Vegetable growers want weeding, hoeing and sowing done by light machines that follow the same wheelings all season. Several small machine builders make the tools and software for this, but not the vehicle. We supply them with a tracked, battery-electric robot chassis with an adjustable gauge. They fit their implement to it and sell the whole under their own name.

The chassis straddles one planted bed, steers itself by satellite and carries the implement behind it. It must fit the beds that growers already have. One person resets the track width between jobs, with the machine parked and ordinary hand tools. It works in rain, mud and stones, near people on foot: touching anyone with its front must stop it, and it needs an emergency stop to ISO 13850. Implements clamp to a 50 mm square bar. Builders also want fixing points for their own frames at the sides.

| Need | Target or limit |
|---|---|
| Volume | 100 a year |
| Distance between track centres | any wheeling from 1,400 to 1,700 mm, matched within 60 mm |
| Free passage over the crop, tool raised | 900 mm wide at the narrowest setting, 280 mm high |
| Transport size, closed in | 1,700 wide, 1,500 long, 1,500 mm high |
| Mass without tool | 380 kg at most |
| Mean ground pressure, laden | 30 kPa at most |
| Tool load | 60 kg, centred 200 mm behind the bar |
| Tool lift | 250 mm at least |
| Speed | 3.5 km/h at least |
| Slope, laden | 10° |
| Uneven ground | tracks pitched 12° apart both stay down |
| Supply | 48 V, 8 h at a mean of 500 W |
| Works cost | under €20,000 |

---

**What the field asks of the frame**

I budget 290 kg, but a first sum of the pieces comes nearer 330, so I size for 330 kg plus 60 kg of tool: 3.8 kN. The cases are:

- the whole weight on one track in a lurch, 3.8 kN
- the tool hanging 785 mm behind the track pivots at mid-lift: 60 × 9.81 × 0.785 = 462 N m
- a 10° slope: 3,826 × sin 10° = 664 N, plus about 570 N of rolling resistance at an assumed 0.15
- a stone jammed in a belt.

**Changing the gauge without a workshop**

| Option | Result |
|---|---|
| Bolt-in spacer beams | a set of beams to store; the machine comes apart at each change |
| Powered slides | two more drives for a job done between fields; the cost aim rules them out |
| Telescopic tubes, set by hand | chosen |

Slides of 90 × 40 × 3 mm run in beams of 100 × 50 × 4. They travel 100 mm each way in 50 mm steps, so the track centres go from 1,360 to 1,760 mm. With both sides set alike, no wheeling is more than 50 mm off. Four M12 bolts a side pass through index holes and press the far wall, which locates the slide and takes out its fore-and-aft play. An M12 screw winds each side frame in or out with the beams on four stands and the tracks off the ground.

At the widest setting 235 mm of overlap remains. Half the weight, 440 mm outboard of the beam's end, puts 421 N m on each slide: 421,000 / 15,700 mm³ = 27 MPa. A lurch onto one track doubles that.

**Keeping both tracks on the ground**

Rigid tracks would stand on their ends when the ground twists. Springs would let the tool's depth wander. Instead each track rocks 7° either way on a centre pivot, and a balance bar across the front links their noses. The frame takes their mean pitch, with no drive or control.

The tool's moment reaches the two links 378 mm ahead of the pivots: 462 / 0.378 / 2 = 0.6 kN each. I take 1 kN for shocks. At the widest gauge the bar's tube sees 776 N m at its pivot hole, about 140 MPa in S355; fatigue at the boss's weld there has still to be worked out.

Each pivot pin stands out from its leg. With all the weight on one track, its 29.9 mm spigot bends at 3,826 × 81 / 2,624 = 118 MPa. The M16 bolt that draws it in adds about 70,000 / 702 = 100 MPa, and shocks come on top, hence 42CrMo4. The spigot's root is drawn sharp: it needs a radius, and a fatigue sum with that notch.

**A drive that leaves room for the bed**

An in-line motor across the machine would reach some 210 mm inboard of the drive housing and leave about 780 mm of passage at the narrowest gauge. A right-angle gearbox lays the motor along the track and leaves about 990 mm.

| Per track | Needed | Available |
|---|---|---|
| Torque, laden on 10° | (664 + 570) / 2 × 0.103 m = 64 N m | 80 N m rated, 160 peak |
| Sprocket speed for 3.5 km/h | 90 rpm | 3,000 / 30 = 100 rpm |
| Braking, laden on 10° | 664 / 2 × 0.103 = 34 N m | 2.5 × 30 = 75 N m |

The sprocket shaft has its own housing with two 6206 bearings, so belt pull never reaches the gearbox. With a stone in the belt and peak torque the sprocket sees about 4.7 + 1.6 = 6.3 kN. The outer bearing lies partly inside the cupped hub, 8 mm from the sprocket's middle, and takes 70/62 of that: 7.1 kN, against 11.2 kN static.

The 6 mm inner plate alone would bend at about 400 MPa under this pull, which is past its yield. An 8 mm doubler and a welded web lead the load on to a bulkhead and the outer plate. The stress that remains isn't shown yet, and must be calculated before release.

**Belts that meet stones**

The belts are stock rubber tracks, 150 mm wide. The idler's fork slides on a captive M16 screw behind a die spring set to 25 × 105 = 2.6 kN. It gives 20 mm, up to 4.7 kN, before a solid stop. Drawn back 45 mm, the fork frees enough slack to lever the endless belt on. Rollers and idlers are aluminium, which saves about 28 kg against steel. All their bearings sit behind lip seals.

**Lifting the tool without tilting it**

A single arm would tip the tool as it rises, so two pairs of 300 mm links form a parallelogram. They are short to keep the tool close behind the last rollers. A 2.5 kN actuator in the mast pulls the lower pair. At the bottom, 60 kg plus 15 kg allowed for links and hitch needs 736 × 260 / 137 = 1.4 kN. Its pin runs in a slot, so the tool follows the ground and is never pushed into it.

**Pieces and how they are made**

At 100 a year no casting pattern or press tool pays, so everything starts as tube, plate, sheet or bar.

| Pieces | Material | Process and what it asks |
|---|---|---|
| Beams, slides, members, legs, balance tube | S355 tube | sawn and drilled, slides also slotted; square ends |
| Track plates, gussets, links | S355 plate | laser cut; tabs place the track plates' welds |
| Box, lid, pod | DC01, 2 mm | laser cut and folded; inner radius equals thickness |
| Mast, bumper plates, guards | S235, 3 to 6 mm | laser cut, folded where needed |
| Rollers, idlers, pivot hubs | 6061-T6 | turned |
| Pivot pins, drive shafts | 42CrMo4 | turned |
| Axles, sprocket hubs | C45 | turned |
| Sprockets | 450 HB wear steel | laser cut |
| Belt skids | acetal | milled from sheet and drilled |

Belts, gear motors, actuator, battery, bearings, rod ends, safety edges and electronics are bought, except for one small I/O board.

**Power, wiring and stopping**

The 51.2 V, 100 Ah battery lies at the front of the box, where its 44 kg offsets about a quarter of the tool's moment: 44 × 9.81 × 0.27 = 117 N m. Motor cables leave sockets in the box's rear wall and pass two gripping eyes, with a loop between them for the gauge. The lift's lead follows the actuator in a free loop.

The stop button, three pressure-sensitive front edges and the lidar feed a safety relay. It cuts motor torque, both contactors and the brakes' supply. Lift and tool have their own converter behind the contactors, so a stop cuts them too, while the computer stays on.

**Building and servicing it**

Frames are welded and coated first. Each track is built up on its inner plate; then come the outer plate and the belt. The side frames are wound in, the balance bar hung, and the tracks pushed onto their pins and linked. Box, mast, lift, main bumper and lid follow. Once its guard is off, a gear motor comes off from inboard without opening the track, and belt tension is set over the outer plate. Tube receivers above the tracks and bolt holes in the side members take the builders' frames.

**Check against the brief**

| Target | Verdict |
|---|---|
| Track centres | met: 1,360 to 1,760 mm, at most 50 mm off |
| Gauge change by one person, hand tools | open: it also takes a jack and four stands; the buyer must say whether that will do |
| Passage | met: about 990 mm wide; 324 mm high with the bar fully tilted at the narrowest gauge |
| Transport size | met: 1,541 × about 1,320 × 1,357 mm |
| Mass | met by estimate: 290 to 330 kg; to be weighed |
| Ground pressure | met: 3,826 N / 0.156 m² = 24.5 kPa |
| Tool load and lift | met: 1.4 of 2.5 kN; 300 mm |
| Speed | met: 0.647 m × 100 rpm = 3.9 km/h |
| Slope | drive and brakes met; tipping to be tested, estimated at 21° with the load raised |
| Uneven ground | met: 14° |
| Running time | to be tested: with 80 % of the charge used, 5,120 Wh × 0.8 / 500 W = 8.2 h, which leaves little for ageing; a larger battery, or a deeper discharge allowed by its maker, must cover that |
| Tool bar, side fixings | met: 50 mm square; a receiver and four 11 mm holes a side |
| Rain, mud, stones | seals, gaskets and sprung idlers fitted; to be tested with spray, mud and stones |
| Contact stop, emergency stop | fitted, but contact stop not yet met: at the widest gauge the front edges leave a 29 mm gap, to be closed as described below; stopping distance to be tested; ISO 13850 not shown: the circuit's performance level and the reach to its one button need working out |
| Cost | not costed, so the parts list must be priced; stock belts, hand-set gauge, passive balance bar and untooled pieces serve it |

The weak spots are my own trades. At the widest gauge a 29 mm gap opens between the main and track edges; it is narrower than a leg, but a hand can enter it without a stop. Each track edge and its shelf must reach at least 29 mm further inward. There is no rear edge, so the robot backs only while someone holds an enabling switch. Changing the gauge needs a jack, and if the robot slips off it, it can crush whoever is winding the screw. Four bought axle stands, not in the parts list yet, therefore go with each machine, each able to bear the whole 3.8 kN. They stand on boards under the two beams, 350 mm either side of the middle, and carry the robot before any lock bolt is loosened. Their forked heads hold the beams at 425 mm, which lifts the belts 40 mm; the end of a rocking track drops 32 mm. With 60 kg of tool hanging, I put the centre of mass about 85 mm ahead of the rear pair, so 3,826 × 85 / 605 = 540 N more on the tool would tip the robot backward. The tool must therefore be let down on to the ground or a block before the bolts are loosened. The stands must be tested with a tool fitted before release. At the narrowest gauge the tilted balance bar passes its swing stops by about 3 mm. Stops set 2 mm lower would leave only about 1 mm, which welding and play can use up. The gap must still be checked on the first machine, with the tracks rocked hard against their buffers.

design.py (build123d, millimetres) builds the pieces and their assembly, and ends with product, the parts list, where each made piece names the folder of its shop programs. Its other words: bodies: what moves as one, the first standing still; joins: how the copies of a body hold; joints: a tree, each at 0 in the pose drawn; stops: copies that meet at the end of a range; loops: pins that close a linkage; couples: gears, screws, belts and cables; rolls: how it runs on the floor; springs: their two ends; cables: drawn only; order: each copy with the way it comes from, and how far; show: about six seconds of the product at work; along: threaded on before the wire is fixed; yearly: how many are made in a year; spec: the ratings, loads, sizes and flows of such a product; drives: what moves each axis; tools: tool points with their payload; tolerances: datums, sizes and fits that matter, by piece. Part 1 of 5:

FILE: design.py
"""Tracked agricultural robot chassis with adjustable gauge. x: its left, y: rearward, z: up; the origin lies under the track pivots."""

import math
from functools import cache

from build123d import *


X, Y, Z = Vector(1, 0, 0), Vector(0, 1, 0), Vector(0, 0, 1)
SIDES = {"left": 1, "right": -1}
FOOT = (Align.CENTER, Align.CENTER, Align.MIN)
HEAD = (Align.CENTER, Align.CENTER, Align.MAX)

# ---------------------------------------------------------------- threads and fits
PITCH = {3: 0.5, 4: 0.7, 5: 0.8, 6: 1, 8: 1.25, 10: 1.5, 12: 1.75, 16: 2}
CLEAR = {3: 3.4, 4: 4.5, 5: 5.5, 6: 6.6, 8: 9, 10: 11, 12: 13, 16: 17}
HEXAGON = {4: (7, 2.8, 3.2, 2.2), 6: (10, 4, 5.2, 3), 8: (13, 5.3, 6.8, 4), 10: (16, 6.4, 8.4, 5), 12: (18, 7.5, 10.8, 6), 16: (24, 10, 14.8, 8)}  # flats, head, nut, thin nut
WELD_NUT = {6: (11, 5), 8: (14, 6.5), 10: (17, 8), 12: (19, 10)}  # DIN 929: flats, height
GAUGE_WASHER = (24, 13, 2.5)  # ISO 7089 M12
PLAY = 0.3  # of a pin or spigot in a laser-cut hole
WHEEL_GRIP, SHAFT_GRIP = 0.04, 0.01  # interference of the bearing rings that turn; in the aluminium wheels it lasts to 55 C
SLIP = 0.02  # of an axle in a standing bearing ring, and of a keyed shaft in its hub
NEST = 0.5  # on each side, where one coated piece is slid over another
LEAD_IN = 0.5
EDGE_BREAK = 0.3  # on the cut edges of plates and tubes that are too large to tumble
JIG_POINT, LATHE_POINT = 118, 140  # the drills' point angles
VENT_D = 6

# ---------------------------------------------------------------- centre frame
GAUGE, GAUGE_TRAVEL, GAUGE_STEP = 1560, 100, 50
TRACK_X = GAUGE / 2
DECK_Z = 485
BEAM = (50, 100, 4, 8)  # width, height, wall, corner radius
BEAM_X, BEAM_Y = 440, 180
BEAM_Z = DECK_Z - BEAM[1] / 2
FRAME_Y = BEAM_Y + BEAM[0] / 2
TIE, TIE_LENGTH = (*BEAM[:2], 3, 6), 2 * BEAM_Y - BEAM[0]
FRONT_LOCK_XS = (250, 400)
REAR_LOCK_XS = (250, 350)
LOCK_LENGTH, LOCK_TURNS, LOCK_CLEAR_TURNS = 70, 31, 22  # turns until a lock bolt is off its nut, and until it is clear of the slide
GAUGE_STOP_X, GAUGE_STOP_Z, GAUGE_SLOT_W, GAUGE_SLOT_L = 230, 24, 11, 2 * GAUGE_TRAVEL + 8
RAIL = (40, 40, 3, 6)  # bearers under the box
RAIL_X, RAIL_LENGTH = 120, 268
RAIL_STUD_HOLE, RAIL_SOCKET_HOLE, BOX_STUD_YS = 8, 18, (-410, -250, -125, 110)  # for the studs under the box and for their nuts
RAIL_Y, RAIL_Z = -FRAME_Y - RAIL_LENGTH / 2, DECK_Z - RAIL[1] / 2
EYE_XS, EYE_BORE, EYE_Y, EYE_Z = (290, 580), 40, 235, 418  # eyes behind the rear beam and slides, for the cables and the gauge screw
GAUGE_SCREW_Y, GAUGE_SCREW_Z, GAUGE_SCREW_FROM, GAUGE_SCREW_L = 223, 457, 270, 430  # M12; 3 N m on its nuts moves a track with 1 kN
PLATE_T, THICK_T = 6, 8

# ---------------------------------------------------------------- side frames
SLIDE = (40, 90, 3, 6)
SLIDE_SHIFT = (BEAM[0] - 2 * BEAM[2] - SLIDE[0]) / 2  # the lock bolts press the slides rearward
SLIDE_FROM, SLIDE_TO = 105, 665
INDEX_XS, INDEX_D = range(FRONT_LOCK_XS[0] - GAUGE_TRAVEL, 601, GAUGE_STEP), 14
MEMBER = (50, 90, 4, 8)
MEMBER_X, MEMBER_OUT = SLIDE_TO + MEMBER[0] / 2, SLIDE_TO + MEMBER[0]
CAP_T = 3
MEMBER_LENGTH = 2 * BEAM_Y + SLIDE[0] - 2 * CAP_T
CRUSH_TUBE = (16, 2.5)  # diameter and wall, round each outrigger bolt
MEMBER_HOLE_YS = (-150, -100, 100, 150)  # for carriers that stand on the frame
LEG_X, LEG_FOOT = 670, 153
LEG_TOP = BEAM_Z - MEMBER[1] / 2 - PLATE_T
GUSSET_W, GUSSET_H, GUSSET_T = 42, 56, 4
SLEEVE_D, SLEEVE_BORE, SLEEVE_L = 50, 30.1, 58
OUTRIGGER_X, OUTRIGGER_ARM, OUTRIGGER_ARM_YS = 826, (40, 70, 3, 6), (-50, 135)
OUTRIGGER_ARM_L = OUTRIGGER_X - MEMBER_OUT - 2 * PLATE_T
OUTRIGGER_FLANGE, OUTRIGGER_BOLT_YS = (-145, 165, 84), (-125, 5, 80)
RECEIVER, RECEIVER_FROM, RECEIVER_TO, RECEIVER_INSET = (40, 60, 3, 6), -100, 222, 30
RECEIVER_AT = (OUTRIGGER_X - RECEIVER[0] / 2, (RECEIVER_FROM + RECEIVER_TO) / 2, BEAM_Z + (OUTRIGGER_ARM[1] + RECEIVER[1]) / 2)
RECEIVER_BOLT_Y, RECEIVER_BOLT_L = (RECEIVER_TO - RECEIVER_FROM) / 2 - RECEIVER_INSET, 25

# ---------------------------------------------------------------- track units; u runs outward from the belt's middle
BELT_W, BELT_PITCH, BELT_LINKS, CARCASS, CORD, TREAD = 150, 72, 29, 18, 12, 14
TREAD_GROOVE, TREAD_L = 22, 28
GUIDE_FROM, GUIDE_TO, GUIDE_H, WINDOW_L = 11, 23, 22, 40  # guide lugs and sprocket holes
ROLLER_D, ROLLER_W, ROLLER_YS = 110, 110, (-270, -10, 250)
ROLLER_Z = TREAD + CARCASS + ROLLER_D / 2
IDLER_D, IDLER_W, IDLER_Y, IDLER_Z = 160, 91, -355, 222
WHEEL_GROOVE_W, WHEEL_GROOVE_H, WHEEL_BORE = 52, 25, 40
SPROCKET_Y, SPROCKET_Z, SPROCKET_TEETH, SPROCKET_T = 335, 225, 9, 15
SPROCKET_ROOT, SPROCKET_TIP, TOOTH_FOOT, TOOTH_TOP = 91, 109, 30, 12
PLATE_U = 60  # inner faces of the side plates
PLATE_OUT = PLATE_U + PLATE_T
PLATE_FRONT, PLATE_LOW, PLATE_TOP, PLATE_WAIST, LOBE_R = -298, 102, 290, 250, 24
WHEEL_BEARING, DRIVE_BEARING = (20, 47, 14), (30, 62, 16)  # 6204 and 6206
WHEEL_SEAL = (47, 28, 7)  # keeps the soil from each wheel bearing, and runs on its spacer
WHEEL_SEAT = WHEEL_BEARING[2] + 0.5 + WHEEL_SEAL[2]
WHEEL_FLOAT, SHOULDER_BAND = 0.6, 0.1  # the axle's shoulders lie so much further apart than the wheel's, each within the band
WHEEL_U = -WHEEL_FLOAT / 2  # the inboard bearing is pressed home; the outboard one, by both its rings, only until it meets the axle
AXLE_D, WHEEL_SPACER = 25, (WHEEL_SEAL[1], 20.2, PLATE_U - ROLLER_W / 2 + WHEEL_SEAT - WHEEL_BEARING[2])
FORK_U, FORK_H, FORK_END, FORK_PLAY = 50.5, 44, -135, 1.5  # the play is on each side of an arm, and takes up what the welds draw
FORK_RAIL, FORK_RAIL_Y = (12, 208, THICK_T), -192  # on both side plates, above and below the fork's arms
FORK_RAIL_ZS = tuple(IDLER_Z + way * ((FORK_H + FORK_RAIL[2]) / 2 + FORK_PLAY) for way in (1, -1))
RAIL_TAB, RAIL_TAB_PITCH, TAB_L = 20, 120, PLATE_T - 0.5  # tabs in the side plates place each rail for welding
FORK_TRAVEL = (-20, 45)  # forward to take up a worn belt; back for 70 of slack, of which 50 lift its lugs over the idler
FORK_SLOT_W, FORK_SCREW_Y, OUTER_SLOT_END = 18, -180, -45
FORK_BLOCK, FORK_BLOCK_Y, FORK_BOSS_R = (20, 40), -216, 16
SCRAPER_GAP, SCRAPER_W = 3, 25  # it clears the idler's rims and groove of soil and stones
TENSION_Z, TENSION_LENGTH, TENSION_END = 242, 440, 192  # M16; it passes over the pivot, and a spanner reaches its head from outboard, over the outer plate
BULKHEAD_Y, BULKHEAD_T, BULKHEAD_ZS, BULKHEAD_TAB, BULKHEAD_TAB_Z = 161, 12, (228, 266, 252), 22, 211  # heights of its outer edge, ridge and inner edge
RECOIL, RECOIL_FREE, RECOIL_L, RECOIL_RATE = (40, 20), 152, 127, 105  # die spring, set to 2.6 kN
RECOIL_STROKE = 20  # frees belt for a stone of 34, at 4.7 kN; the spring's guide then meets the bulkhead, within 30 % of its length
SPRING_SEAT = (40, 17, 6)  # DIN 7349
SKID_T, SKID_L, SKID_Y, SKID_ZS, SKID_RAMP = 15, 220, -105, (268, 299), (30, 12)  # a slack upper run slides on these, clear of the plates' edges
SKID_SCREW_PITCH, SKID_SCREW_Z, SKID_SLEEVE = 120, 279, (9, 6.6, SKID_T)  # the screws clamp steel sleeves, not the plastic
WEB_Z, WEB_FROM, WEB_TO, WEB_WING, WEB_TAB_YS, WEB_TAB = 190, 56, 218, (42, 305), (90, 195), 30  # takes the belt's pull to the bulkhead and the outer plate
WEB_HOLE, WEB_HOLE_Y = 68, 106  # soil falls through
PIVOT_Z, PIVOT_BUSH, PIVOT_PCD = 195, (35, 39, 26, 47, 2), 72  # bush: bore, seat, length, flange, its thickness
PIVOT_HUB_D, PIVOT_SPIGOT, PIVOT_U, PIVOT_WAIST = 90, 50, 70, (50, -32, 32)
PIVOT_FLOAT, PIVOT_PLAY, PIVOT_WASHER = 0.3, 0.15, (50, 17, THICK_T)
PIVOT_COLLAR_U = LEG_X + SLEEVE_L / 2 - TRACK_X
PIVOT_END_U = PIVOT_U + PIVOT_BUSH[4] + PIVOT_FLOAT
TRACK_ROCK = 7  # degrees each way, until a buffer on the track meets the leg's stop arm
BUFFER, BUFFER_R = (40, 25, 38), 230  # 2 kN at this radius, when the robot stands on opposite corners
STOP_ARM_T, STOP_ARM_HS = 10, (76, 44, 20)  # heights on the leg, at its root and at its tip
BUFFER_ANGLE = math.radians(TRACK_ROCK) + math.asin((BUFFER[0] + STOP_ARM_HS[2]) / 2 / BUFFER_R)
DRIVE_PCD, DRIVE_BOSS_R, HOUSING_D, HOUSING_FLANGE = 110, 75, 76, 132
DOUBLER_T, DOUBLER_R, DOUBLER_FROM, DOUBLER_ZS = THICK_T, 69, 178, (172, 236)  # stiffens the inner plate from the housing to the web
GEARBOX_U, HOUSING_NOSE_U, SEAL = -82, 10, (52, 35, 7)
DRIVE_BEARING_US = (-78, -16)  # inboard faces; the outer one lies in the sprocket's hub, and takes 1.13 times the belt's pull
CIRCLIP_GROOVE, CIRCLIP_T = 28.6, 1.5  # DIN 471 for a 30 shaft
HUB_D, HUB_BOSS, HUB_SPIGOT, HUB_PCD, HUB_FROM, HUB_FACE, HUB_TO = 124, 56, 88, 106, -7, 22, 49
HUB_CUP, HUB_SEAT_U = HOUSING_D + 5, HOUSING_NOSE_U + 2  # the hub runs over the housing's nose, and shields the seal
HUB_WASHER = (44, 11, PLATE_T)
KEY_W, KEY_H, KEY_DEPTH, KEY_RISE = 8, 7, 4, 3.3  # DIN 6885
HUB_KEY, GEARBOX_KEY = (30, 32), (-125, 50)  # middle along u, length
GEARBOX_SIZE, GEARBOX_W, GEARBOX_BORE, MOTOR_OFFSET = 104, 88, 25, 46
MOTOR_SIZE, MOTOR_FROM, MOTOR_TO, MOTOR_END, RATIO = 80, 87, 207, 262, 30  # along the motor from the sprocket's axis
MOTOR_SOCKETS, MOTOR_SOCKET_H, MOTOR_SOCKET_L = {"Power socket": 16, "Signal socket": -16}, 62, 20  # angled, side by side on top of the end cover: across and above the motor's axis
RELEASE_AT, RELEASE_H, RELEASE_LEVER, RELEASE_KNOB = 247, 95, 8, 25  # a lever that stands clear above the guard, and latches the brake off for towing
GUARD_Y, GUARD_L, GUARD_Z, GUARD_W, GUARD_H, GUARD_FLANGE, GUARD_BOLT_Y = 172, 170, 177, 108, 75, 30, 55
GUARD_BOLT_Z = GUARD_Z - 21
GUARD_SLOT, GUARD_SLOT_PITCH = (76, 22), 40  # water and soil fall through its floor
THIN_T, SHEET_T = 3, 2

# ---------------------------------------------------------------- balance bar
BAR, BAR_X, BAR_Y, BAR_Z = (30, 50, 4, 8), 455, -355, 385
BAR_PINCH_XS, BAR_STOP_X, PINCH_LENGTH, BAR_STOP_LENGTH = (250, 415), 385, 30, 30
BAR_INDEX_XS = range(BAR_PINCH_XS[0] - GAUGE_TRAVEL, BAR_PINCH_XS[0] + GAUGE_TRAVEL + 1, GAUGE_STEP)
BAR_INDEX_DEPTH, BAR_LOCK_TURNS, BAR_CLEAR_TURNS = 3, 12, 3  # at each step of the gauge the inner bolt seats in a blind hole; turns until it is off its nut, and until it is clear
BAR_END_T, BAR_END_H, BAR_END_FROM, BAR_EYE_R, BAR_EYE_DROP, BAR_NOTCH = 20, 40, 135, 20, 28, 4
BAR_END_Y = BAR_Y + BAR[0] / 2 - BAR[2] - BAR_END_T / 2
BAR_CHAMFER, BAR_CHAMFER_TO, CUTTER_PAST = 3, BAR_X + GAUGE_TRAVEL + 15, 1  # clears the round corners of the tube; the cutter's point runs beside the bar
CHEEK_GAP, CHEEK_FOOT_R = 40, 26
SWING_STOP_X, SWING_STOP_H, STOP_SLEEVE = 87, 45, (20, 12.5, CHEEK_GAP - 0.2)  # at the narrowest gauge the tilted bar passes the sleeves by 3
BUSH = (16.06, 18, 12, 24, 1)  # its bore as pressed in
BOSS_HOLE = 28
BOSS = (BOSS_HOLE - 0.2, BUSH[1], CHEEK_GAP - 2 * BUSH[4] - 1)
BALL_W, BALL_SPACER = 16, (17, 12.2, 6)
ROD_END_L, LINK_ROD_L = 50, 70
LINK_Y = BAR_END_Y - BAR_END_T / 2 - BALL_SPACER[2] - BALL_W / 2
LINK_TOP, LINK_FOOT = Vector(676, LINK_Y, BAR_Z), Vector(690, LINK_Y, 246)
LINK_GUIDE_Z, LINK_GUIDE_T, LINK_GUIDE_SLOT, LINK_GUIDE_RIM = 314, 4, (18, 42), 8  # keeps the link upright, so that it draws the bar end along with the track
LINK_GUIDE_AT = LINK_FOOT + (LINK_TOP - LINK_FOOT) * (LINK_GUIDE_Z - LINK_FOOT.Z) / (BAR_Z - LINK_FOOT.Z)
LINK_EAR_YS = (LINK_Y + LINK_GUIDE_SLOT[1] / 2, LINK_Y + 52)

# ---------------------------------------------------------------- bumpers
EDGE_DEPTH, EDGE_H, EDGE_SCREW_DROP = 60, 32, 19
EDGE_PLUG = (8, 10, 30)  # coupling thread, diameter, length
BUMPER_X, BUMPER_Y, BUMPER_Z, BUMPER_REAR, BUMPER_WAIST, BUMPER_TIP = 697, -634, 405, -482, 140, 14
BUMPER_SCREW_XS, BUMPER_LEAD_Y = (-650, -440, -130, 130, 440, 650), -522
RIB_FROM, RIB_KNEE, RIB_TO, RIB_H, RIB_TIP = 8, 160, 420, 28, 10  # under the bumper plate
SHELF_FROM, SHELF_TO, SHELF_Y, SHELF_Z, SHELF_REAR, SHELF_CROSS = 626, 860, -596, 266, -408, -515
SHELF_X = (SHELF_FROM + SHELF_TO) / 2
SHELF_SCREW_X, SHELF_LEAD_X = 65, 655
LEAD_D, LEAD_Z, LEAD_CLIP_YS, LEAD_CLIP_DROP, LEAD_CLIP_T = 5, 245, (-130, -340), 11, 2  # the track edge's lead, on the motor guard and the arm's rib
ARM_X = LINK_FOOT.X - BALL_W / 2 - BALL_SPACER[2] - PLATE_T / 2
ARM_BOLTS = (*[(-BUFFER_R * math.cos(BUFFER_ANGLE), PIVOT_Z + way * BUFFER_R * math.sin(BUFFER_ANGLE)) for way in (1, -1)], (-105, 255))  # the first two carry the buffers
ARM_RIB_W, ARM_RIB_T, ARM_RIB_FROM, ARM_RIB_TO, ARM_RIB_Z = 36, 4, -480, -95, 226  # takes a blow on the outer end of the edge
ARM_SPACER_L, ARM_SPIGOT = TRACK_X - PLATE_OUT - ARM_X - PLATE_T / 2, 12
NOSE_X, NOSE_Y, NOSE_FOOT, NOSE_TOP, NOSE_RISE = 62, -552, 490, 650, 36
POST_T, POST_R, POST_TOP, POST_REAR, POST_CUT = 4, 8, 600, -502, 38
POST_BOLT_X, POST_BOLT_ZS, SPARE_BOLT_Z = 36, (510, 555), 628

# ---------------------------------------------------------------- box and pod
BOX_X, BOX_FRONT, BOX_REAR, BOX_TOP = 267, -480, 205, 857
BOX_Y, BOX_L = (BOX_FRONT + BOX_REAR) / 2, BOX_REAR - BOX_FRONT
FLOOR_Z = DECK_Z + SHEET_T
GASKET_T, GASKET_W, GASKET_SQUEEZE = 6, 12, 2
WALL_TOP = BOX_TOP - SHEET_T - GASKET_T + GASKET_SQUEEZE
LID_GAP, LID_H, LID_SCREW_Z, LID_REAR_SCREW_X = 0.5, 20, 843, 150  # the screws draw the walls' free edges across the gap, then clamp
LID_CATCH = (500, 3, 6)  # a bar in the lid's front flange hooks under one on the wall, and holds the gasket down there
LID_Y, LID_L = BOX_Y - LID_CATCH[1] / 2, BOX_L + LID_CATCH[1]
DRAIN, DRAIN_AT, DRAIN_BILL = (14, 16, 1.5), (80, -466), 8  # hole, flange, its thickness
STIFFENER, STIFFENER_L, STIFFENER_Z = (20, 20, 2, 4), 520, 625  # inside the front wall, behind the bumper's channel
STOP_BUTTON_AT = (204, 135)
POD_FACE, POD_ROOT, POD_DEPTH = (80, 725, 805), (200, 742, 820), 90  # half width, foot, top
POD_WINDOW, POD_WINDOW_Z = (128, 52), 764
POD_DRAIN = 16  # the floor stops short of the wall
POD_SCREW_XS, POD_SCREW_BACK, POD_BRACKET_X, POD_BRACKET_FOOT, POD_BRACKET_LIP = (-145, -48, 48, 145), 18, 158, 742, 24
LIDAR, LIDAR_Z, LIDAR_SCREW_X = (122, 42, 80), 768, 42
LIDAR_GASKET, SEALING_WASHER = (36, 18, 3), (9, 5.7, 1)  # the gasket lies in the bracket, which is 1 thinner
EDGE_CABLE_Z = 665
BATTERY, BATTERY_Y, STRAP_W, STRAP_FOOT = (460, 300, 235), -270, 30, 20
STRAP_H = BATTERY[2] + GASKET_T - GASKET_SQUEEZE
STRAP_YS = tuple(BATTERY_Y + way * (BATTERY[1] / 2 + STRAP_FOOT) for way in (-1, 1))
TRAY_LIP, PAD_L, TRAY_WINDOWS = 30, 260, ((-182, 56), (0, 170), (182, 56))  # windows: middle, width
PANEL, PANEL_Y, PANEL_STUDS = (506, 276, 6), 60, ((120, -64), (133, 140))  # electronics plate
PANEL_Z = FLOOR_Z + PANEL[2]
EAR, EAR_T = 12, 3
UNITS = {  # length, width, height, turn, places on the electronics plate
    "Motor driver": (150, 100, 48, 90, ((200, 105), (-200, 105))),
    "Contactor": (56, 56, 60, 90, ((-222, -30), (-160, -30))),
    "Main fuse": (80, 30, 36, 90, ((-110, 45),)),
    "Converter fuse": (50, 24, 28, 90, ((-104, 160),)),
    "Charge fuse": (50, 24, 28, 90, ((104, 160),)),
    "Logic fuses": (50, 20, 28, 90, ((77, 32),)),
    "Precharge resistor": (50, 16, 16, 90, ((-138, 60),)),
    "Brake chopper": (80, 26, 70, 90, ((-80, 32),)),
    "Safety relay": (100, 45, 95, 90, ((113, 45),)),
    "Converter": (90, 75, 34, 0, ((195, -32),)),
    "Computer": (150, 105, 52, 0, ((0, 140),)),
    "Satellite receiver": (70, 50, 28, 0, ((50, -48),)),
    "Radio receiver": (70, 50, 24, 0, ((-50, -48),)),
}
WALL_UNITS, WALL_STUD = {"Converter": (-30, 790), "Converter fuse": (80, 790)}, (4, 12)  # a second of each, for lift and tool, on the right wall
BOARD, BOARD_Y, BOARD_HOLES, STANDOFF_H, TERMINAL_H = (130, 90, 1.6), 32, (120, 80), 10, 12
BOARD_TERMINALS = {"supply": (-46, -36), "tool": (-28, -36), "enable": (-8, -36), "can": (20, -36), "lift": (-36, 36), "tower": (36, 36)}
EDGE_GLAND = (16, 22, 23, 7)  # thread, collar, its height, depth behind the face
MAST_CABLE_X, MAST_CABLE_Z, MAST_PLUG_HOLE = 44, 775, 40
FITTINGS = {  # thread, collar, its height, depth behind the face, places on the rear wall
    "Power socket": (25, 33, 4, 20, ((180, 620), (-180, 620))),
    "Mast socket": (25, 33, 4, 20, ((MAST_CABLE_X, MAST_CABLE_Z), (-MAST_CABLE_X, MAST_CABLE_Z))),  # low enough to pass the column
    "Signal socket": (16, 22, 4, 16, ((138, 600), (-138, 600), (108, 650), (-108, 650))),
    "Isolator": (32, 58, 36, 44, ((-185, 740),)),
    "Charge socket": (32, 44, 22, 26, ((236, 684),)),
    "Tool socket": (25, 36, 20, 22, ((135, 740),)),
    "Reset button": (22, 29, 12, 38, ((-135, 800),)),
    "Vent": (12, 18, 8, 9, ((-225, 805),)),
}
PLUGS, PLUG_NOSE = {"Power socket": (20, 28, 50), "Mast socket": (20, 30, 40), "Signal socket": (12, 18, 42)}, 7  # coupling thread, diameter, length
GROMMET, EYE_GROMMET = (20, 23.5, 2), (EYE_BORE, 43.5, 2)  # hole, flange, its thickness
GROMMET_BORE, EYE_CABLES = 15, ((12, 8, 0), (8, -8, 6), (LEAD_D, -8, -7))  # motor, feedback and edge: diameter, and place in the eye
PANEL_NUTS = {12: (18, 5), 16: (22, 5), 22: (28, 5), 25: (32, 6), 32: (41, 7)}  # flats, height

# ---------------------------------------------------------------- mast
MAST_X, MAST_FRONT, MAST_REAR, MAST_FOOT, MAST_TOP = 77, 210, 328, 590, 1062
MAST_WINDOW_W, MAST_WINDOWS = 118, ((846, 896), (990, 1048))
MAST_BACK_FOOT = 935
MAST_BOLTS = tuple((y, z) for y in (245, 300) for z in (615, 680))
HEAD_BOLTS, KNOB_AT = ((240, 952), (294, 952), (294, 876)), (296, 1042)
HEAD_Z, HEAD_X, HEAD_CHEEK_REAR, HEAD_FOOT = 1175, 262, 286, 850
HEAD_CHEEK_X = MAST_X + NEST + THIN_T  # outer face
SKIRT_X, SKIRT_H, SKIRT_TAPER = 250, 68, 30
STRUT_W, STRUT_Y, STRUT_X, STRUT_ZS = 90, 275, 258, (962, 980, 1143)  # a bent strap: its end and its two knees
ANTENNA_X, ANTENNA_Y, ANTENNA, TOWER_LAMP = 222, 258, (80, 27), (50, 182)
AERIAL_X, AERIAL_Y = 60, 224

# ---------------------------------------------------------------- tool lift
LIFT_Y, LIFT_ZS, LIFT_L, LIFT_SWING, LIFT_ROD_AT = 240, (400, 550), 300, 30, 200  # short links keep the tool close behind the last rollers
LIFT_LINK_T, LIFT_LINK_H = 12, 40
LIFT_TIE, LIFT_TIE_AT = (30, 30, 3, 6), (55, 270)  # cross tubes, which make a stiff frame of each pair of links
FLOAT, FLOAT_ANGLE = 45, 70  # the rod's pin runs in a slot, so that the tool follows the ground and is never pushed into it
TOWER_X, TOW_EYE, TOW_EYE_AT = MAST_X - THIN_T - NEST - THICK_T / 2, (90, 40), (255, 475)
LIFT_GAP, LIFT_SHIM = 2.5, (24, 17, 2)  # beside each bush, for what the welds draw; DIN 988 rings of 0.5 to 4, here and under the pins' clips, are chosen to leave 0.5
LIFT_LINK_X = TOWER_X - THICK_T / 2 - LIFT_GAP - BUSH[4] - LIFT_LINK_T / 2
LIFT_WAY = Vector(0, math.cos(math.radians(LIFT_SWING)), -math.sin(math.radians(LIFT_SWING)))
FLOAT_WAY = LIFT_WAY.rotate(Axis.X, -FLOAT_ANGLE)
LIFT_PINS = [Vector(0, LIFT_Y, z) for z in LIFT_ZS]
HITCH_PINS = [p + LIFT_WAY * LIFT_L for p in LIFT_PINS]
ROD_PIN, HANGER_PIN = LIFT_PINS[0] + LIFT_WAY * LIFT_ROD_AT, Vector(0, 240, 876)
TOOL_BAR, TOOL_BAR_L, TOOL_BAR_OFF = (50, 50, 4, 8), 400, (45, 40)
TOOL_BAR_AT = HITCH_PINS[0] + Vector(0, *TOOL_BAR_OFF)
LOAD_CENTRE = 200  # of the rated 60 kg, behind the bar
ACTUATOR_CLOSED, ACTUATOR_STROKE, ACTUATOR_EYE = 410, 200, 30
ACTUATOR_L, ACTUATOR_WAY = (ROD_PIN - HANGER_PIN).length, (ROD_PIN - HANGER_PIN).normalized()
PIN_D, PIN_END, CLIP = 16, 6, (12, 23, 1.3)  # DIN 6799 clip: groove, outside, thickness
PIN_GRIPS = {"link": 2 * (TOWER_X + LIFT_SHIM[2]) + THICK_T, "rod": 2 * LIFT_LINK_X + LIFT_LINK_T + 2, "hanger": 2 * HEAD_CHEEK_X, "balance": CHEEK_GAP + 2 * PLATE_T}
SPACER_TUBE = (20, 1.5)
SPACER_LENGTHS = {"rod": LIFT_LINK_X - (LIFT_LINK_T + ACTUATOR_EYE) / 2 - 1.5, "hanger": MAST_X - THIN_T - ACTUATOR_EYE / 2 - 0.6}

# ---------------------------------------------------------------- turned pieces: the first z, then (diameter, up to z)


def wheel_shoulder(w):
    return (w - WHEEL_FLOAT) / 2 - WHEEL_SEAT


def wheel_steps(d, w):
    seat, shoulder = WHEEL_BEARING[1] - WHEEL_GRIP, wheel_shoulder(w)
    return (-w / 2, (d, w / 2)), (-w / 2, (seat, -shoulder), (WHEEL_BORE, shoulder), (seat, w / 2))


def wheel_groove(d):
    return d - 2 * WHEEL_GROOVE_H, -WHEEL_GROOVE_W / 2, WHEEL_GROOVE_W / 2


def axle_steps(half, w):
    """It ends short of the plates, so that its bolts clamp spacers and inner rings against its shoulders."""
    journal, shoulder, end = WHEEL_BEARING[0] - SLIP, w / 2 - WHEEL_SEAT, half - 1
    return -end, (journal, -shoulder), (AXLE_D, shoulder), (journal, end)


def pin_steps(grip):
    return -grip / 2 - PIN_END, (PIN_D, grip / 2 + PIN_END)


def pin_groove(grip, way):
    return CLIP[0], *sorted(way * (grip / 2 + PLAY + z) for z in (0, CLIP[2] + 0.05))


AXLE_THREAD, PIVOT_THREAD, SHAFT_THREAD, HUB_THREAD = (10, 22), (16, 36), (10, 22), (8, 18)  # size, depth
PIVOT_HUB_STEPS = (-PIVOT_U, (PIVOT_SPIGOT, -PLATE_U), (PIVOT_HUB_D, PLATE_U), (PIVOT_SPIGOT, PIVOT_U)), (-PIVOT_U, (PIVOT_BUSH[1], PIVOT_U))
PIVOT_PIN_STEPS = (PIVOT_COLLAR_U - SLEEVE_L + 1, (SLEEVE_BORE - 0.2, PIVOT_COLLAR_U), (SLEEVE_D, -PIVOT_U - PIVOT_BUSH[4]), (PIVOT_BUSH[0] - PIVOT_PLAY, PIVOT_END_U))
HOUSING_STEPS = (GEARBOX_U, (HOUSING_FLANGE, -PLATE_OUT), (HOUSING_D, HOUSING_NOSE_U)), (GEARBOX_U, (DRIVE_BEARING[1], DRIVE_BEARING_US[1] + DRIVE_BEARING[2]), (SEAL[0], HOUSING_NOSE_U))
SHAFT_STEPS = (-160, (GEARBOX_BORE - SLIP, GEARBOX_U - 2), (DRIVE_BEARING[0] + SHAFT_GRIP, DRIVE_BEARING_US[1] + DRIVE_BEARING[2]), (SEAL[1], HUB_SEAT_U), (DRIVE_BEARING[0] - SLIP, HUB_TO - 1))
SHAFT_GROOVE = (CIRCLIP_GROOVE, DRIVE_BEARING_US[0] - CIRCLIP_T - 0.1, DRIVE_BEARING_US[0])
HUB_STEPS = (HUB_FROM, (HUB_SPIGOT, SPROCKET_T / 2), (HUB_D, HUB_FACE), (HUB_BOSS, HUB_TO)), (HUB_FROM, (HUB_CUP, HUB_SEAT_U), (DRIVE_BEARING[0], HUB_TO))
BEARING_SPACER = (38, 30.2, DRIVE_BEARING_US[1] - DRIVE_BEARING_US[0] - DRIVE_BEARING[2])
OUTER_SPACER = (DRIVE_BEARING[1] - 0.2, 54, BEARING_SPACER[2] - 0.1)  # between the outer rings, which it leaves without preload
LEG_SLEEVE = (SLEEVE_D, SLEEVE_BORE, SLEEVE_L)
RECOIL_STOP_STEPS = (-SPRING_SEAT[2], (RECOIL[0], 0), (RECOIL[1], RECOIL_L - RECOIL_STROKE))
ARM_SPACER_STEPS = (1 - PLATE_T, (ARM_SPIGOT, 0), (BUFFER[1], ARM_SPACER_L))


def ring_steps(d, bore, length):
    return (0, (d, length)), (0, (bore, length))


# ================================================================ sketches and tools that the pieces share


def circle_points(pcd, count, start=45):
    return [(pcd / 2 * math.cos(a), pcd / 2 * math.sin(a)) for a in (math.radians(start + 360 * k / count) for k in range(count))]


def rounded(points, radius):
    """A polygon with rounded corners; a third number in a point is that corner's own radius."""
    with BuildSketch() as sketch:
        with BuildLine():
            Polyline([p[:2] for p in points], close=True)
        make_face()
        for p in points:
            if r := (p[2] if len(p) > 2 else radius):
                fillet(sketch.vertices().sort_by_distance((*p[:2], 0))[0], r)
    return sketch.sketch


def tube_section(w, h, wall, r):
    with BuildSketch() as sketch:
        RectangleRounded(w, h, r)
        RectangleRounded(w - 2 * wall, h - 2 * wall, r - wall, mode=Mode.SUBTRACT)
    return sketch.sketch


def bent_section(points, t, r):
    """Sheet of thickness t on the left of a line through points, with bends of inner radius r."""
    line = [Vector(*p) for p in points]
    lefts = [Z.cross(b - a).normalized() for a, b in zip(line, line[1:])]
    near, far = [], []
    for p, a, b in zip(line, lefts[:1] + lefts, lefts + lefts[-1:]):
        turn = round(a.cross(b).Z, 6)
        q = p + (a + b) * (t / (1 + a.dot(b)))
        near.append((p.X, p.Y, turn and (r + t if turn > 0 else r)))
        far.append((q.X, q.Y, turn and (r if turn > 0 else r + t)))
    return rounded(near + far[::-1], 0)


def setback(angle, t):
    """From the sharp outer corner of a bend of inner radius t to its tangent."""
    return 2 * t * math.tan(math.radians(angle / 2))


def flange(start, way, angle, t, width, leaf):
    """A bend of radius t and its leaf, from the edge at start of a sheet under z = 0, up toward +z. The leaf's sketch has x along the bend."""
    root = Plane(origin=start, x_dir=(way[1], -way[0], 0), z_dir=Z)
    sin, cos = math.sin(math.radians(angle)), math.cos(math.radians(angle))
    tip = Plane(origin=root.from_local_coords((0, t * sin, t - t * cos)), x_dir=root.x_dir, z_dir=Z * cos - root.y_dir * sin)
    with BuildPart() as part:
        with BuildSketch(Plane(origin=root.origin, x_dir=root.x_dir, z_dir=root.y_dir)):
            Rectangle(width, t, align=(Align.CENTER, Align.MIN))
        revolve(axis=Axis(root.origin + Z * t, root.x_dir), revolution_arc=angle)
        with BuildSketch(tip):
            add(leaf)
        extrude(amount=-t)
    return part.part


def leaf(width, length, holes=(), d=0, r=1):
    """A square flange's sketch."""
    with BuildSketch() as sketch:
        add(rounded([(-width / 2, 0, 0), (width / 2, 0, 0), (width / 2, length), (-width / 2, length)], r))
        if holes:
            with Locations(*holes):
                Circle(d / 2, mode=Mode.SUBTRACT)
    return sketch.sketch


def cut_edges(part, t):
    """The outline, windows and slots of a sheet piece of thickness t, on both faces; not its round holes and bend reliefs."""
    beside = {}
    for face in part.faces():
        for edge in face.edges():
            beside.setdefault(edge, []).append(face)
    square = [edge for edge, faces in beside.items() if len(faces) == 2 and abs(faces[0].normal_at(edge @ 0.5).dot(faces[1].normal_at(edge @ 0.5))) < 0.1]
    windows = {edge for face in part.faces() for wire in face.inner_wires() for edge in wire.edges()}
    return [edge for edge in square if not edge.is_closed and (edge in windows or edge.length > max(2 * t + 1, 10) or edge.geom_type == GeomType.CIRCLE and edge.radius > t + 0.5)]


def brushed(blank, t):
    with BuildPart() as piece:
        add(blank)
        chamfer(cut_edges(piece.part, t), EDGE_BREAK)
    return piece.part


def tube_edges(tube, axis):
    """Both sawn ends of a box section along that axis, inside and out, and the mouths of the holes in its walls."""
    ends = [tube.faces().sort_by(axis)[k] for k in (0, -1)]
    outside = [tube.faces().sort_by(way)[k] for way in (Axis.X, Axis.Y, Axis.Z) for k in (0, -1)]
    return [edge for face in ends for edge in face.outer_wire().edges()] + [edge for face in outside for wire in face.inner_wires() for edge in wire.edges()]


def contour(steps, bore=False):
    """(diameter, z) along a turned face, with a lead-in on each edge that stands out; a shoulder's edge stays sharp."""
    z, c, way = steps[0], LEAD_IN, 1 if bore else -1
    points = []
    for k, (d, end) in enumerate(steps[1:], 1):
        points += [(d + way * 2 * c, z), (d, z + c)] if k == 1 or (steps[k - 1][0] - d) * way > 0 else [(d, z)]
        points += [(d, end - c), (d + way * 2 * c, end)] if k == len(steps) - 1 or (steps[k + 1][0] - d) * way > 0 else [(d, end)]
        z = end
    return points


def half_section(outside, inside=None, grooves=()):
    bore = contour(inside, True) if inside else [(0, outside[0]), (0, outside[-1][1])]
    with BuildSketch(Plane.XZ) as sketch:
        add(rounded([(d / 2, z) for d, z in contour(outside) + bore[::-1]], 0))
        for d, z0, z1 in grooves:
            with Locations((d / 2, z0)):
                Rectangle(d, z1 - z0, align=Align.MIN, mode=Mode.SUBTRACT)
    return sketch.sketch


def drilled_depth(d, depth):
    return depth + 3 * PITCH[d]


def tapped_hole(d, depth, point=LATHE_POINT):
    """A blind thread under z = 0, with its core hole and the drill's point."""
    core, floor = (d - PITCH[d]) / 2, -drilled_depth(d, depth)
    with BuildPart() as hole:
        with BuildSketch(Plane.XZ):
            add(rounded([(0, 0), (d / 2, 0), (d / 2, -depth), (core, -depth), (core, floor), (0, floor - core / math.tan(math.radians(point / 2)))], 0))
        revolve(axis=Axis.Z)
    return hole.part


def point_depth(d):
    return d / 2 / math.tan(math.radians(JIG_POINT / 2))


def blind_hole(d, depth):
    """Under z = 0, with the drill's point."""
    with BuildPart() as hole:
        with BuildSketch(Plane.XZ):
            add(rounded([(0, 0), (d / 2, 0), (d / 2, -depth), (0, -depth - point_depth(d))], 0))
        revolve(axis=Axis.Z)
    return hole.part


def face_at(point, out):
    return Plane(origin=point, z_dir=out).location


# ================================================================ centre frame


def gauge_beam(lock_xs, stops):
    with BuildPart() as beam:
        extrude(Plane.YZ * tube_section(*BEAM), BEAM_X, both=True)
        with BuildSketch(Plane.XZ):
            with Locations(*[(s * x, 0) for s in (1, -1) for x in lock_xs]):
                Circle(CLEAR[12] / 2)
        extrude(amount=BEAM[0], mode=Mode.SUBTRACT)
        if stops:
            with BuildSketch(Plane.XZ):
                with Locations((GAUGE_STOP_X, -GAUGE_STOP_Z), (-GAUGE_STOP_X, GAUGE_STOP_Z)):  # the right slide is the left one turned over
                    Circle(CLEAR[8] / 2)
            extrude(amount=-BEAM[0], mode=Mode.SUBTRACT)
        chamfer(tube_edges(beam, Axis.X), EDGE_BREAK)
    return beam.part


def make_front_beam():
    return gauge_beam(FRONT_LOCK_XS, True)


def make_rear_beam():
    return gauge_beam(REAR_LOCK_XS, False)


def make_end_tie():
    with BuildPart() as tie:
        extrude(Plane.XZ * tube_section(*TIE), TIE_LENGTH / 2, both=True)
        Cylinder(VENT_D / 2, BEAM[1], align=HEAD, mode=Mode.SUBTRACT)  # vent and drain
        chamfer(tube_edges(tie, Axis.Y), EDGE_BREAK)
    return tie.part


def bearer(length, stud_ys):
    with BuildPart() as rail:
        extrude(Plane.XZ * tube_section(*RAIL), length / 2, both=True)
        with Locations(*[(0, y) for y in stud_ys]):
            Cylinder(RAIL_STUD_HOLE / 2, RAIL[1], align=FOOT, mode=Mode.SUBTRACT)
            Cylinder(RAIL_SOCKET_HOLE / 2, RAIL[1], align=HEAD, mode=Mode.SUBTRACT)  # also the drain
        chamfer(tube_edges(rail, Axis.Y), EDGE_BREAK)
    return rail.part


def make_box_bearer():
    return bearer(TIE_LENGTH, BOX_STUD_YS[2:])


def make_nose_rail():
    return bearer(RAIL_LENGTH, [y - RAIL_Y for y in BOX_STUD_YS[:2]])


def make_balance_cheek():
    top, half = DECK_Z - RAIL[1] - BAR_Z, RAIL_X + RAIL[0] / 2 - 4
    with BuildPart() as cheek:
        with BuildSketch():
            add(rounded([(-half, top, 0), (-half, 22), (-30, -CHEEK_FOOT_R), (30, -CHEEK_FOOT_R), (half, 22), (half, top, 0)], 15))
            Circle((PIN_D + PLAY) / 2, mode=Mode.SUBTRACT)
            with GridLocations(2 * SWING_STOP_X, 0, 2, 1), Locations((0, SWING_STOP_H)):
                Circle((12 + PLAY) / 2, mode=Mode.SUBTRACT)
        extrude(amount=PLATE_T / 2, both=True)
    return cheek.part


def tower_plate_blank():
    low, top, rear = DECK_Z - BEAM[1], MAST_BOLTS[-1][1] + 22, MAST_REAR - 6
    with BuildPart() as plate:
        with BuildSketch():
            add(rounded([(FRAME_Y, low + 8, 0), (LIFT_Y - 20, low - 15), (LIFT_Y + 42, low - 15), (rear, MAST_FOOT), (rear, top), (MAST_FRONT + 9, top), (MAST_FRONT + 9, DECK_Z + 6), (FRAME_Y, DECK_Z - 8, 0)], 10))
            with Locations(*[(LIFT_Y, z) for z in LIFT_ZS]):
                Circle((PIN_D + PLAY) / 2, mode=Mode.SUBTRACT)
            with Locations(*MAST_BOLTS):
                Circle(8 / 2, mode=Mode.SUBTRACT)
            with Locations(TOW_EYE_AT):
                SlotOverall(*TOW_EYE, rotation=90, mode=Mode.SUBTRACT)  # for a tow rope or lashing hook
        extrude(amount=THICK_T / 2, both=True)
    return plate.part


def make_tower_plate():
    return brushed(tower_plate_blank(), THICK_T)


def eye_plate(root):
    half, top = EYE_BORE / 2 + 7, GAUGE_SCREW_Z + 15
    with BuildPart() as eye:
        with BuildSketch():
            add(rounded([(root, EYE_Z - half, 0), (EYE_Y + half, EYE_Z - half, half - 2), (EYE_Y + half, EYE_Z + half - 10), (GAUGE_SCREW_Y + 12, top), (root, top, 0)], 12))
            with Locations((EYE_Y, EYE_Z)):
                Circle(EYE_BORE / 2, mode=Mode.SUBTRACT)
            with Locations((GAUGE_SCREW_Y, GAUGE_SCREW_Z)):
                Circle(CLEAR[12] / 2, mode=Mode.SUBTRACT)
        extrude(amount=PLATE_T / 2, both=True)
    return eye.part


def make_cable_eye():
    return eye_plate(FRAME_Y)


def make_slide_eye():
    return eye_plate(BEAM_Y + SLIDE_SHIFT + SLIDE[0] / 2)


# ================================================================ side frames and outriggers


def make_slide_tube():
    with BuildPart() as tube:
        extrude(Plane.YZ * tube_section(*SLIDE), SLIDE_TO - SLIDE_FROM)
        with BuildSketch(Plane.XZ):
            with Locations(*[(x - SLIDE_FROM, 0) for x in INDEX_XS]):
                Circle(INDEX_D / 2)
        extrude(amount=SLIDE[0], mode=Mode.SUBTRACT)
        with BuildSketch(Plane.XZ):
            with Locations((GAUGE_STOP_X - SLIDE_FROM, -GAUGE_STOP_Z)):
                SlotOverall(GAUGE_SLOT_L, GAUGE_SLOT_W)  # the stop screw's tip runs here
        extrude(amount=-SLIDE[0], mode=Mode.SUBTRACT)
        chamfer(tube_edges(tube, Axis.X), EDGE_BREAK)
    return tube.part


def make_side_member():
    with BuildPart() as member:
        extrude(Plane.XZ * tube_section(*MEMBER), MEMBER_LENGTH / 2, both=True)
        with Locations(*[(0, y) for y in MEMBER_HOLE_YS]):
            Cylinder(CLEAR[10] / 2, MEMBER[1], mode=Mode.SUBTRACT)
        with BuildSketch(Plane.YZ):
            with Locations(*[(y - SLIDE_SHIFT, 0) for y in OUTRIGGER_BOLT_YS]):
                Circle(CRUSH_TUBE[0] / 2)
        extrude(amount=MEMBER[0], both=True, mode=Mode.SUBTRACT)
        chamfer(tube_edges(member, Axis.Y), EDGE_BREAK)
    return member.part


def make_crush_tube():
    return washer(CRUSH_TUBE[0], CRUSH_TUBE[0] - 2 * CRUSH_TUBE[1], MEMBER[0])


def make_tube_cap():
    with BuildPart() as cap:
        with BuildSketch():
            RectangleRounded(*MEMBER[:2], MEMBER[3])
        extrude(amount=CAP_T)
    return cap.part


def make_leg():
    with BuildPart() as leg:
        extrude(Plane.XY.offset(LEG_FOOT - PIVOT_Z) * tube_section(*MEMBER), LEG_TOP - LEG_FOOT)
        Cylinder((SLEEVE_D + PLAY) / 2, MEMBER[0], rotation=(0, 90, 0), mode=Mode.SUBTRACT)
    return leg.part


def make_leg_plate():
    with BuildPart() as plate:
        with BuildSketch():
            RectangleRounded(MEMBER_OUT - LEG_X + MEMBER[0] / 2, MEMBER[1], 3)
        extrude(amount=PLATE_T)
    return plate.part


def make_leg_gusset():
    """It lies on the leg, and is welded under the side member and up its inner wall."""
    inner, foot, under, top = LEG_X - MEMBER[0] / 2 - GUSSET_W, LEG_TOP - GUSSET_H, LEG_TOP + PLATE_T, BEAM_Z + MEMBER[1] / 2 - MEMBER[3]
    with BuildPart() as gusset:
        with BuildSketch():
            add(rounded([(inner, foot), (MEMBER_X, foot), (MEMBER_X, under, 0), (SLIDE_TO, under, 0), (SLIDE_TO, top, 0), (SLIDE_TO - 8, top), (inner, under)], 6))
        extrude(amount=GUSSET_T / 2, both=True)
    return gusset.part


def make_stop_arm():
    """It lies on the leg, round the pivot, and reaches forward between the track's buffers."""
    (boss, root, tip), flat = (h / 2 for h in STOP_ARM_HS), MEMBER[1] / 2 - MEMBER[3]
    half = [(flat, boss, 20), (10 - flat, boss, 10), (-MEMBER[1] / 2, root, 15), (18 - BUFFER_R, tip, 50), (-10 - BUFFER_R, tip, 4)]
    with BuildPart() as arm:
        with BuildSketch():
            add(rounded(half + [(x, -y, r) for x, y, r in half[::-1]], 0))
            Circle((SLEEVE_D + PLAY) / 2, mode=Mode.SUBTRACT)
        extrude(amount=STOP_ARM_T / 2, both=True)
    return arm.part


def ring(sizes):
    with BuildPart() as part:
        revolve(half_section(*ring_steps(*sizes)), Axis.Z)
    return part.part


def make_leg_sleeve():
    return ring(LEG_SLEEVE)


def outrigger_flange_blank():
    front, rear, height = OUTRIGGER_FLANGE
    with BuildPart() as plate:
        with BuildSketch():
            with Locations(((front + rear) / 2, 0)):
                RectangleRounded(rear - front, height, 8)
            with Locations(*[(y, 0) for y in OUTRIGGER_BOLT_YS]):
                Circle(CLEAR[10] / 2, mode=Mode.SUBTRACT)
        extrude(amount=PLATE_T / 2, both=True)
    return plate.part


def make_outrigger_flange():
    return brushed(outrigger_flange_blank(), PLATE_T)


def make_outrigger_arm():
    with BuildPart() as arm:
        extrude(Plane.YZ * tube_section(*OUTRIGGER_ARM), OUTRIGGER_ARM_L / 2, both=True)
        Cylinder(VENT_D / 2, OUTRIGGER_ARM[1], align=HEAD, mode=Mode.SUBTRACT)  # vent and drain
    return arm.part


def make_outrigger_plate():
    with BuildPart() as plate:
        with BuildSketch():
            RectangleRounded(OUTRIGGER_ARM_YS[1] - OUTRIGGER_ARM_YS[0] + OUTRIGGER_ARM[0], OUTRIGGER_ARM[1], 3)
        extrude(amount=PLATE_T / 2, both=True)
    return plate.part


def make_receiver():
    with BuildPart() as tube:
        extrude(Plane.XZ * tube_section(*RECEIVER), (RECEIVER_TO - RECEIVER_FROM) / 2, both=True)
        with GridLocations(0, 2 * RECEIVER_BOLT_Y, 1, 2):
            Cylinder(CLEAR[10] / 2, RECEIVER[1], align=FOOT, mode=Mode.SUBTRACT)  # pinch bolt
            Cylinder(CLEAR[10] / 2, RECEIVER[0], rotation=(0, 90, 0), mode=Mode.SUBTRACT)  # tool pin
        chamfer(tube_edges(tube, Axis.Y), EDGE_BREAK)
    return tube.part


# ================================================================ track units
SPROCKET_AT = Vector(SPROCKET_Y, SPROCKET_Z)
BELT_WHEELS = [(Vector(ROLLER_YS[0], ROLLER_Z), ROLLER_D / 2), (Vector(ROLLER_YS[-1], ROLLER_Z), ROLLER_D / 2), (SPROCKET_AT, SPROCKET_ROOT), (Vector(IDLER_Y, IDLER_Z), IDLER_D / 2)]


def way_of(angle):
    return Vector(math.cos(angle), math.sin(angle))


def belt_wraps():
    """Each wheel's centre, radius and the angles between which the belt lies on it."""
    leaves = []
    for (a, ra), (b, rb) in zip(BELT_WHEELS, BELT_WHEELS[1:] + BELT_WHEELS[:1]):
        leaves.append(math.atan2((b - a).Y, (b - a).X) - math.acos((ra - rb) / (b - a).length))
    return [(c, r, start, start + (end - start) % math.tau) for (c, r), start, end in zip(BELT_WHEELS, leaves[-1:] + leaves, leaves)]

def belt_outline(off):
    arcs = [[c + way_of(a) * (r + off) for a in (start, (start + end) / 2, end)] for c, r, start, end in belt_wraps()]
    with BuildSketch() as sketch:
        with BuildLine():
            for arc, following in zip(arcs, arcs[1:] + arcs[:1]):
                ThreePointArc(*arc)
                Line(arc[2], following[0])
        make_face()
    return sketch.sketch


def belt_stations(phase):
    """A place on the belt's inner face for each link, y outward; at phase 0 one lies on the sprocket's rearmost tooth."""
    wraps = belt_wraps()[2:] + belt_wraps()[:2]
    runs = []
    for (c, r, start, end), (c2, r2, _, _) in zip(wraps, wraps[1:] + wraps[:1]):
        runs += [((end - start) * (r + CORD), c, r, start), ((c2 - c + way_of(end) * (r2 - r)).length, c + way_of(end) * r, 0, end)]
    total, places = sum(run[0] for run in runs), []
    for k in range(BELT_LINKS):
        s = ((k + phase) * total / BELT_LINKS + -wraps[0][2] % math.tau * (SPROCKET_ROOT + CORD)) % total
        for length, c, r, angle in runs:
            if s <= length:
                break
            s -= length
        angle += s / (r + CORD) if r else 0
        places.append(Location(c + (way_of(angle) * r if r else way_of(angle + math.pi / 2) * s), math.degrees(angle) - 90))
    return places


def make_track_belt():
    lug = rounded([(-TREAD_L / 2 - 3, CARCASS - 5), (TREAD_L / 2 + 3, CARCASS - 5), (TREAD_L / 2 - 3, CARCASS + TREAD), (3 - TREAD_L / 2, CARCASS + TREAD)], 0)
    heel = rounded([(0, CARCASS - 8), (TREAD_L + 4, CARCASS - 8), (TREAD_L, CARCASS + TREAD - 4), (0, CARCASS + TREAD - 1)], 0)
    guide = rounded([(-16, 3), (-6, -GUIDE_H), (6, -GUIDE_H), (16, 3)], 0)
    links = belt_stations(0.5)
    with BuildPart() as belt:
        with BuildSketch():
            add(belt_outline(CARCASS))
            add(belt_outline(0), mode=Mode.SUBTRACT)
        extrude(amount=BELT_W / 2, both=True)
        with BuildSketch():
            with Locations(*belt_stations(0)), Locations((0, CARCASS / 2)):
                Rectangle(WINDOW_L, 2 * CARCASS)
        extrude(amount=GUIDE_FROM - 1, both=True, mode=Mode.SUBTRACT)
        for shape, near, far in ((lug, TREAD_GROOVE / 2, BELT_W / 2 - 4), (heel, TREAD_GROOVE / 2, TREAD_GROOVE / 2 + 13), (guide, GUIDE_FROM, GUIDE_TO)):
            with BuildSketch(Plane.XY.offset(near), Plane.XY.offset(-far)):
                with Locations(*links):
                    add(shape)
            extrude(amount=far - near, dir=Z)
    return belt.part


def tab_slot(length, t):
    with BuildSketch() as slot:
        Rectangle(length + 2 * PLAY, t + 2 * PLAY)
    return slot.sketch


def side_plate_blank(upper_edge, slot_end):
    """A side plate with the holes that both have. The edge that differs runs from the rear roller up to the waist."""
    low, slot_start = ROLLER_Z - LOBE_R, FORK_SCREW_Y + FORK_TRAVEL[0]
    under = [(PLATE_FRONT, low + 16), (PLATE_FRONT + 24, low)]
    for a, b in zip(ROLLER_YS, ROLLER_YS[1:]):
        under += [(a + 16, low), (a + 55, PLATE_LOW), (b - 55, PLATE_LOW), (b - 16, low)]
    top = [(15, PLATE_WAIST), (15, PLATE_TOP), (-225, PLATE_TOP), (-240, 264), (PLATE_FRONT, 264)]
    with BuildSketch() as sketch:
        add(rounded([(*p, 18) for p in under + [(ROLLER_YS[-1] + LOBE_R, low)]] + upper_edge + top, 8))
        with Locations(*[(y, ROLLER_Z) for y in ROLLER_YS]):
            Circle(CLEAR[10] / 2, mode=Mode.SUBTRACT)
        with Locations((0, PIVOT_Z)):
            Circle((PIVOT_SPIGOT + PLAY) / 2, mode=Mode.SUBTRACT)
            with Locations(*circle_points(PIVOT_PCD, 4, 0)):
                Circle(CLEAR[8] / 2, mode=Mode.SUBTRACT)
        with Locations(((slot_start + slot_end) / 2, IDLER_Z)):
            SlotOverall(slot_end - slot_start + 13, FORK_SLOT_W, mode=Mode.SUBTRACT)
        with Locations(*[(FORK_RAIL_Y, z) for z in FORK_RAIL_ZS]), GridLocations(RAIL_TAB_PITCH, 0, 2, 1):
            add(tab_slot(RAIL_TAB, FORK_RAIL[2]), mode=Mode.SUBTRACT)
        with Locations((BULKHEAD_Y, BULKHEAD_TAB_Z)):
            add(tab_slot(BULKHEAD_T, BULKHEAD_TAB + PLAY), mode=Mode.SUBTRACT)
        with Locations((SKID_Y, SKID_SCREW_Z)), GridLocations(SKID_SCREW_PITCH, 0, 2, 1):
            Circle(6 / 2, mode=Mode.SUBTRACT)
    return sketch.sketch


def outer_plate_blank():
    with BuildPart() as plate:
        with BuildSketch():
            add(side_plate_blank([(ROLLER_YS[-1] + LOBE_R, 200), (115, PLATE_WAIST)], OUTER_SLOT_END))
            with Locations(*[(y, WEB_Z) for y in WEB_TAB_YS]):
                add(tab_slot(WEB_TAB, PLATE_T + 2 * PLAY), mode=Mode.SUBTRACT)
        extrude(amount=PLATE_T / 2, both=True)
    return plate.part


def make_outer_plate():
    return brushed(outer_plate_blank(), PLATE_T)


def housing_holes(d):
    with BuildSketch() as holes:
        with Locations(SPROCKET_AT):
            Circle(d / 2)
            with Locations(*circle_points(DRIVE_PCD, 4, 0)):
                Circle(CLEAR[10] / 2)
    return holes.sketch


def inner_plate_blank():
    rear, top, foot, round_end = SPROCKET_Y + DRIVE_BOSS_R, SPROCKET_Z + DRIVE_BOSS_R, SPROCKET_Z - DRIVE_BOSS_R, DRIVE_BOSS_R - 2
    with BuildPart() as plate:
        with BuildSketch():
            add(side_plate_blank([(ROLLER_YS[-1] + 60, foot, 20), (rear, foot, round_end), (rear, top, round_end), (SPROCKET_Y - 20, top, 60), (100, PLATE_WAIST, 30)], FORK_SCREW_Y + FORK_TRAVEL[1]))
            add(housing_holes(HOUSING_D + PLAY), mode=Mode.SUBTRACT)
            with Locations((WEB_TAB_YS[0], WEB_Z)):
                add(tab_slot(WEB_TAB, PLATE_T), mode=Mode.SUBTRACT)
            with Locations(*ARM_BOLTS):
                Circle((ARM_SPIGOT + PLAY) / 2, mode=Mode.SUBTRACT)
            with Locations((GUARD_Y, GUARD_BOLT_Z)), GridLocations(2 * GUARD_BOLT_Y, 0, 2, 1):
                Circle(6 / 2, mode=Mode.SUBTRACT)
        extrude(amount=PLATE_T / 2, both=True)
    return plate.part


def make_inner_plate():
    return brushed(inner_plate_blank(), PLATE_T)


def make_drive_doubler():
    """It is bolted to the inner plate by the housing's holes, and welded all round"""
    rear, top, foot, round_end = SPROCKET_Y + DOUBLER_R, SPROCKET_Z + DOUBLER_R, SPROCKET_Z - DOUBLER_R, DOUBLER_R - 1
    with BuildPart() as plate:
        with BuildSketch():
            add(rounded([(DOUBLER_FROM, DOUBLER_ZS[0]), (SPROCKET_Y - 20, foot, 60), (rear, foot, round_end), (rear, top, round_end), (SPROCKET_Y - 20, top, 60), (DOUBLER_FROM, DOUBLER_ZS[1])], 12))
            add(housing_holes(HOUSING_D + 2), mode=Mode.SUBTRACT)
        extrude(amount=DOUBLER_T / 2, both=True)
    return plate.part


def make_drive_web():
    """x runs outward from the belt's middle. The wing lies on the doubler, and tapers out beside the bearing housing."""
    edge, wing, doubler, end = PLATE_U - 1, WEB_WING[0] - PLATE_U, DOUBLER_T - PLATE_U, WEB_WING[1]
    with BuildPart() as web:
        with BuildSketch():
            add(rounded([(-PLATE_U, WEB_FROM, 0), (edge, WEB_FROM), (edge, WEB_TO), (wing, WEB_TO, 20), (wing, end - 40, 40), (doubler + 8, end, 4), (doubler, end, 0), (doubler, DOUBLER_FROM - 3, 0), (-PLATE_U, DOUBLER_FROM - 11, 0)], 6))
            with Locations(*[(PLATE_U + TAB_L, y) for y in WEB_TAB_YS]):
                Rectangle(2 * PLATE_T, WEB_TAB, align=(Align.MAX, Align.CENTER))
            with Locations((-PLATE_U, WEB_TAB_YS[0])):
                Rectangle(2 * TAB_L, WEB_TAB)
            with Locations((0, WEB_HOLE_Y)):
                Circle(WEB_HOLE / 2, mode=Mode.SUBTRACT)
        extrude(amount=PLATE_T / 2, both=True)
    return web.part


def make_bulkhead():
    """x runs outward from the belt's middle, y is the height. It stands on the web; its gable clears the belt's guide lugs."""
    edge, foot, (outer, ridge, inner) = PLATE_U - 1, WEB_Z + PLATE_T / 2, BULKHEAD_ZS
    with BuildPart() as plate:
        with BuildSketch():
            add(rounded([(-PLATE_U, foot), (edge, foot), (edge, outer), (0, ridge, SPRING_SEAT[0] / 2), (-PLATE_U, inner)], 0))
            with Locations((0, BULKHEAD_TAB_Z)):
                Rectangle(2 * (PLATE_U + TAB_L), BULKHEAD_TAB)
            with Locations((0, TENSION_Z)):
                Circle(CLEAR[16] / 2, mode=Mode.SUBTRACT)
        extrude(amount=BULKHEAD_T / 2, both=True)
    return plate.part


def make_recoil_stop():
    """The spring sits on its flange and round its sleeve."""
    with BuildPart() as stop:
        revolve(half_section(RECOIL_STOP_STEPS), Axis.Z)
        Hole(CLEAR[16] / 2, RECOIL_L)
    return stop.part


def make_belt_skid():
    (low, top), (run, drop), half = SKID_ZS, SKID_RAMP, SKID_L / 2
    with BuildPart() as skid:
        with BuildSketch():
            add(rounded([(-half, low), (half, low), (half, top - drop), (half - run, top, 60), (run - half, top, 60), (-half, top - drop)], 4))
            with Locations((0, SKID_SCREW_Z)), GridLocations(SKID_SCREW_PITCH, 0, 2, 1):
                Circle(SKID_SLEEVE[0] / 2, mode=Mode.SUBTRACT)
        extrude(amount=SKID_T / 2, both=True)
    return skid.part


def make_skid_sleeve():
    return ring(SKID_SLEEVE)
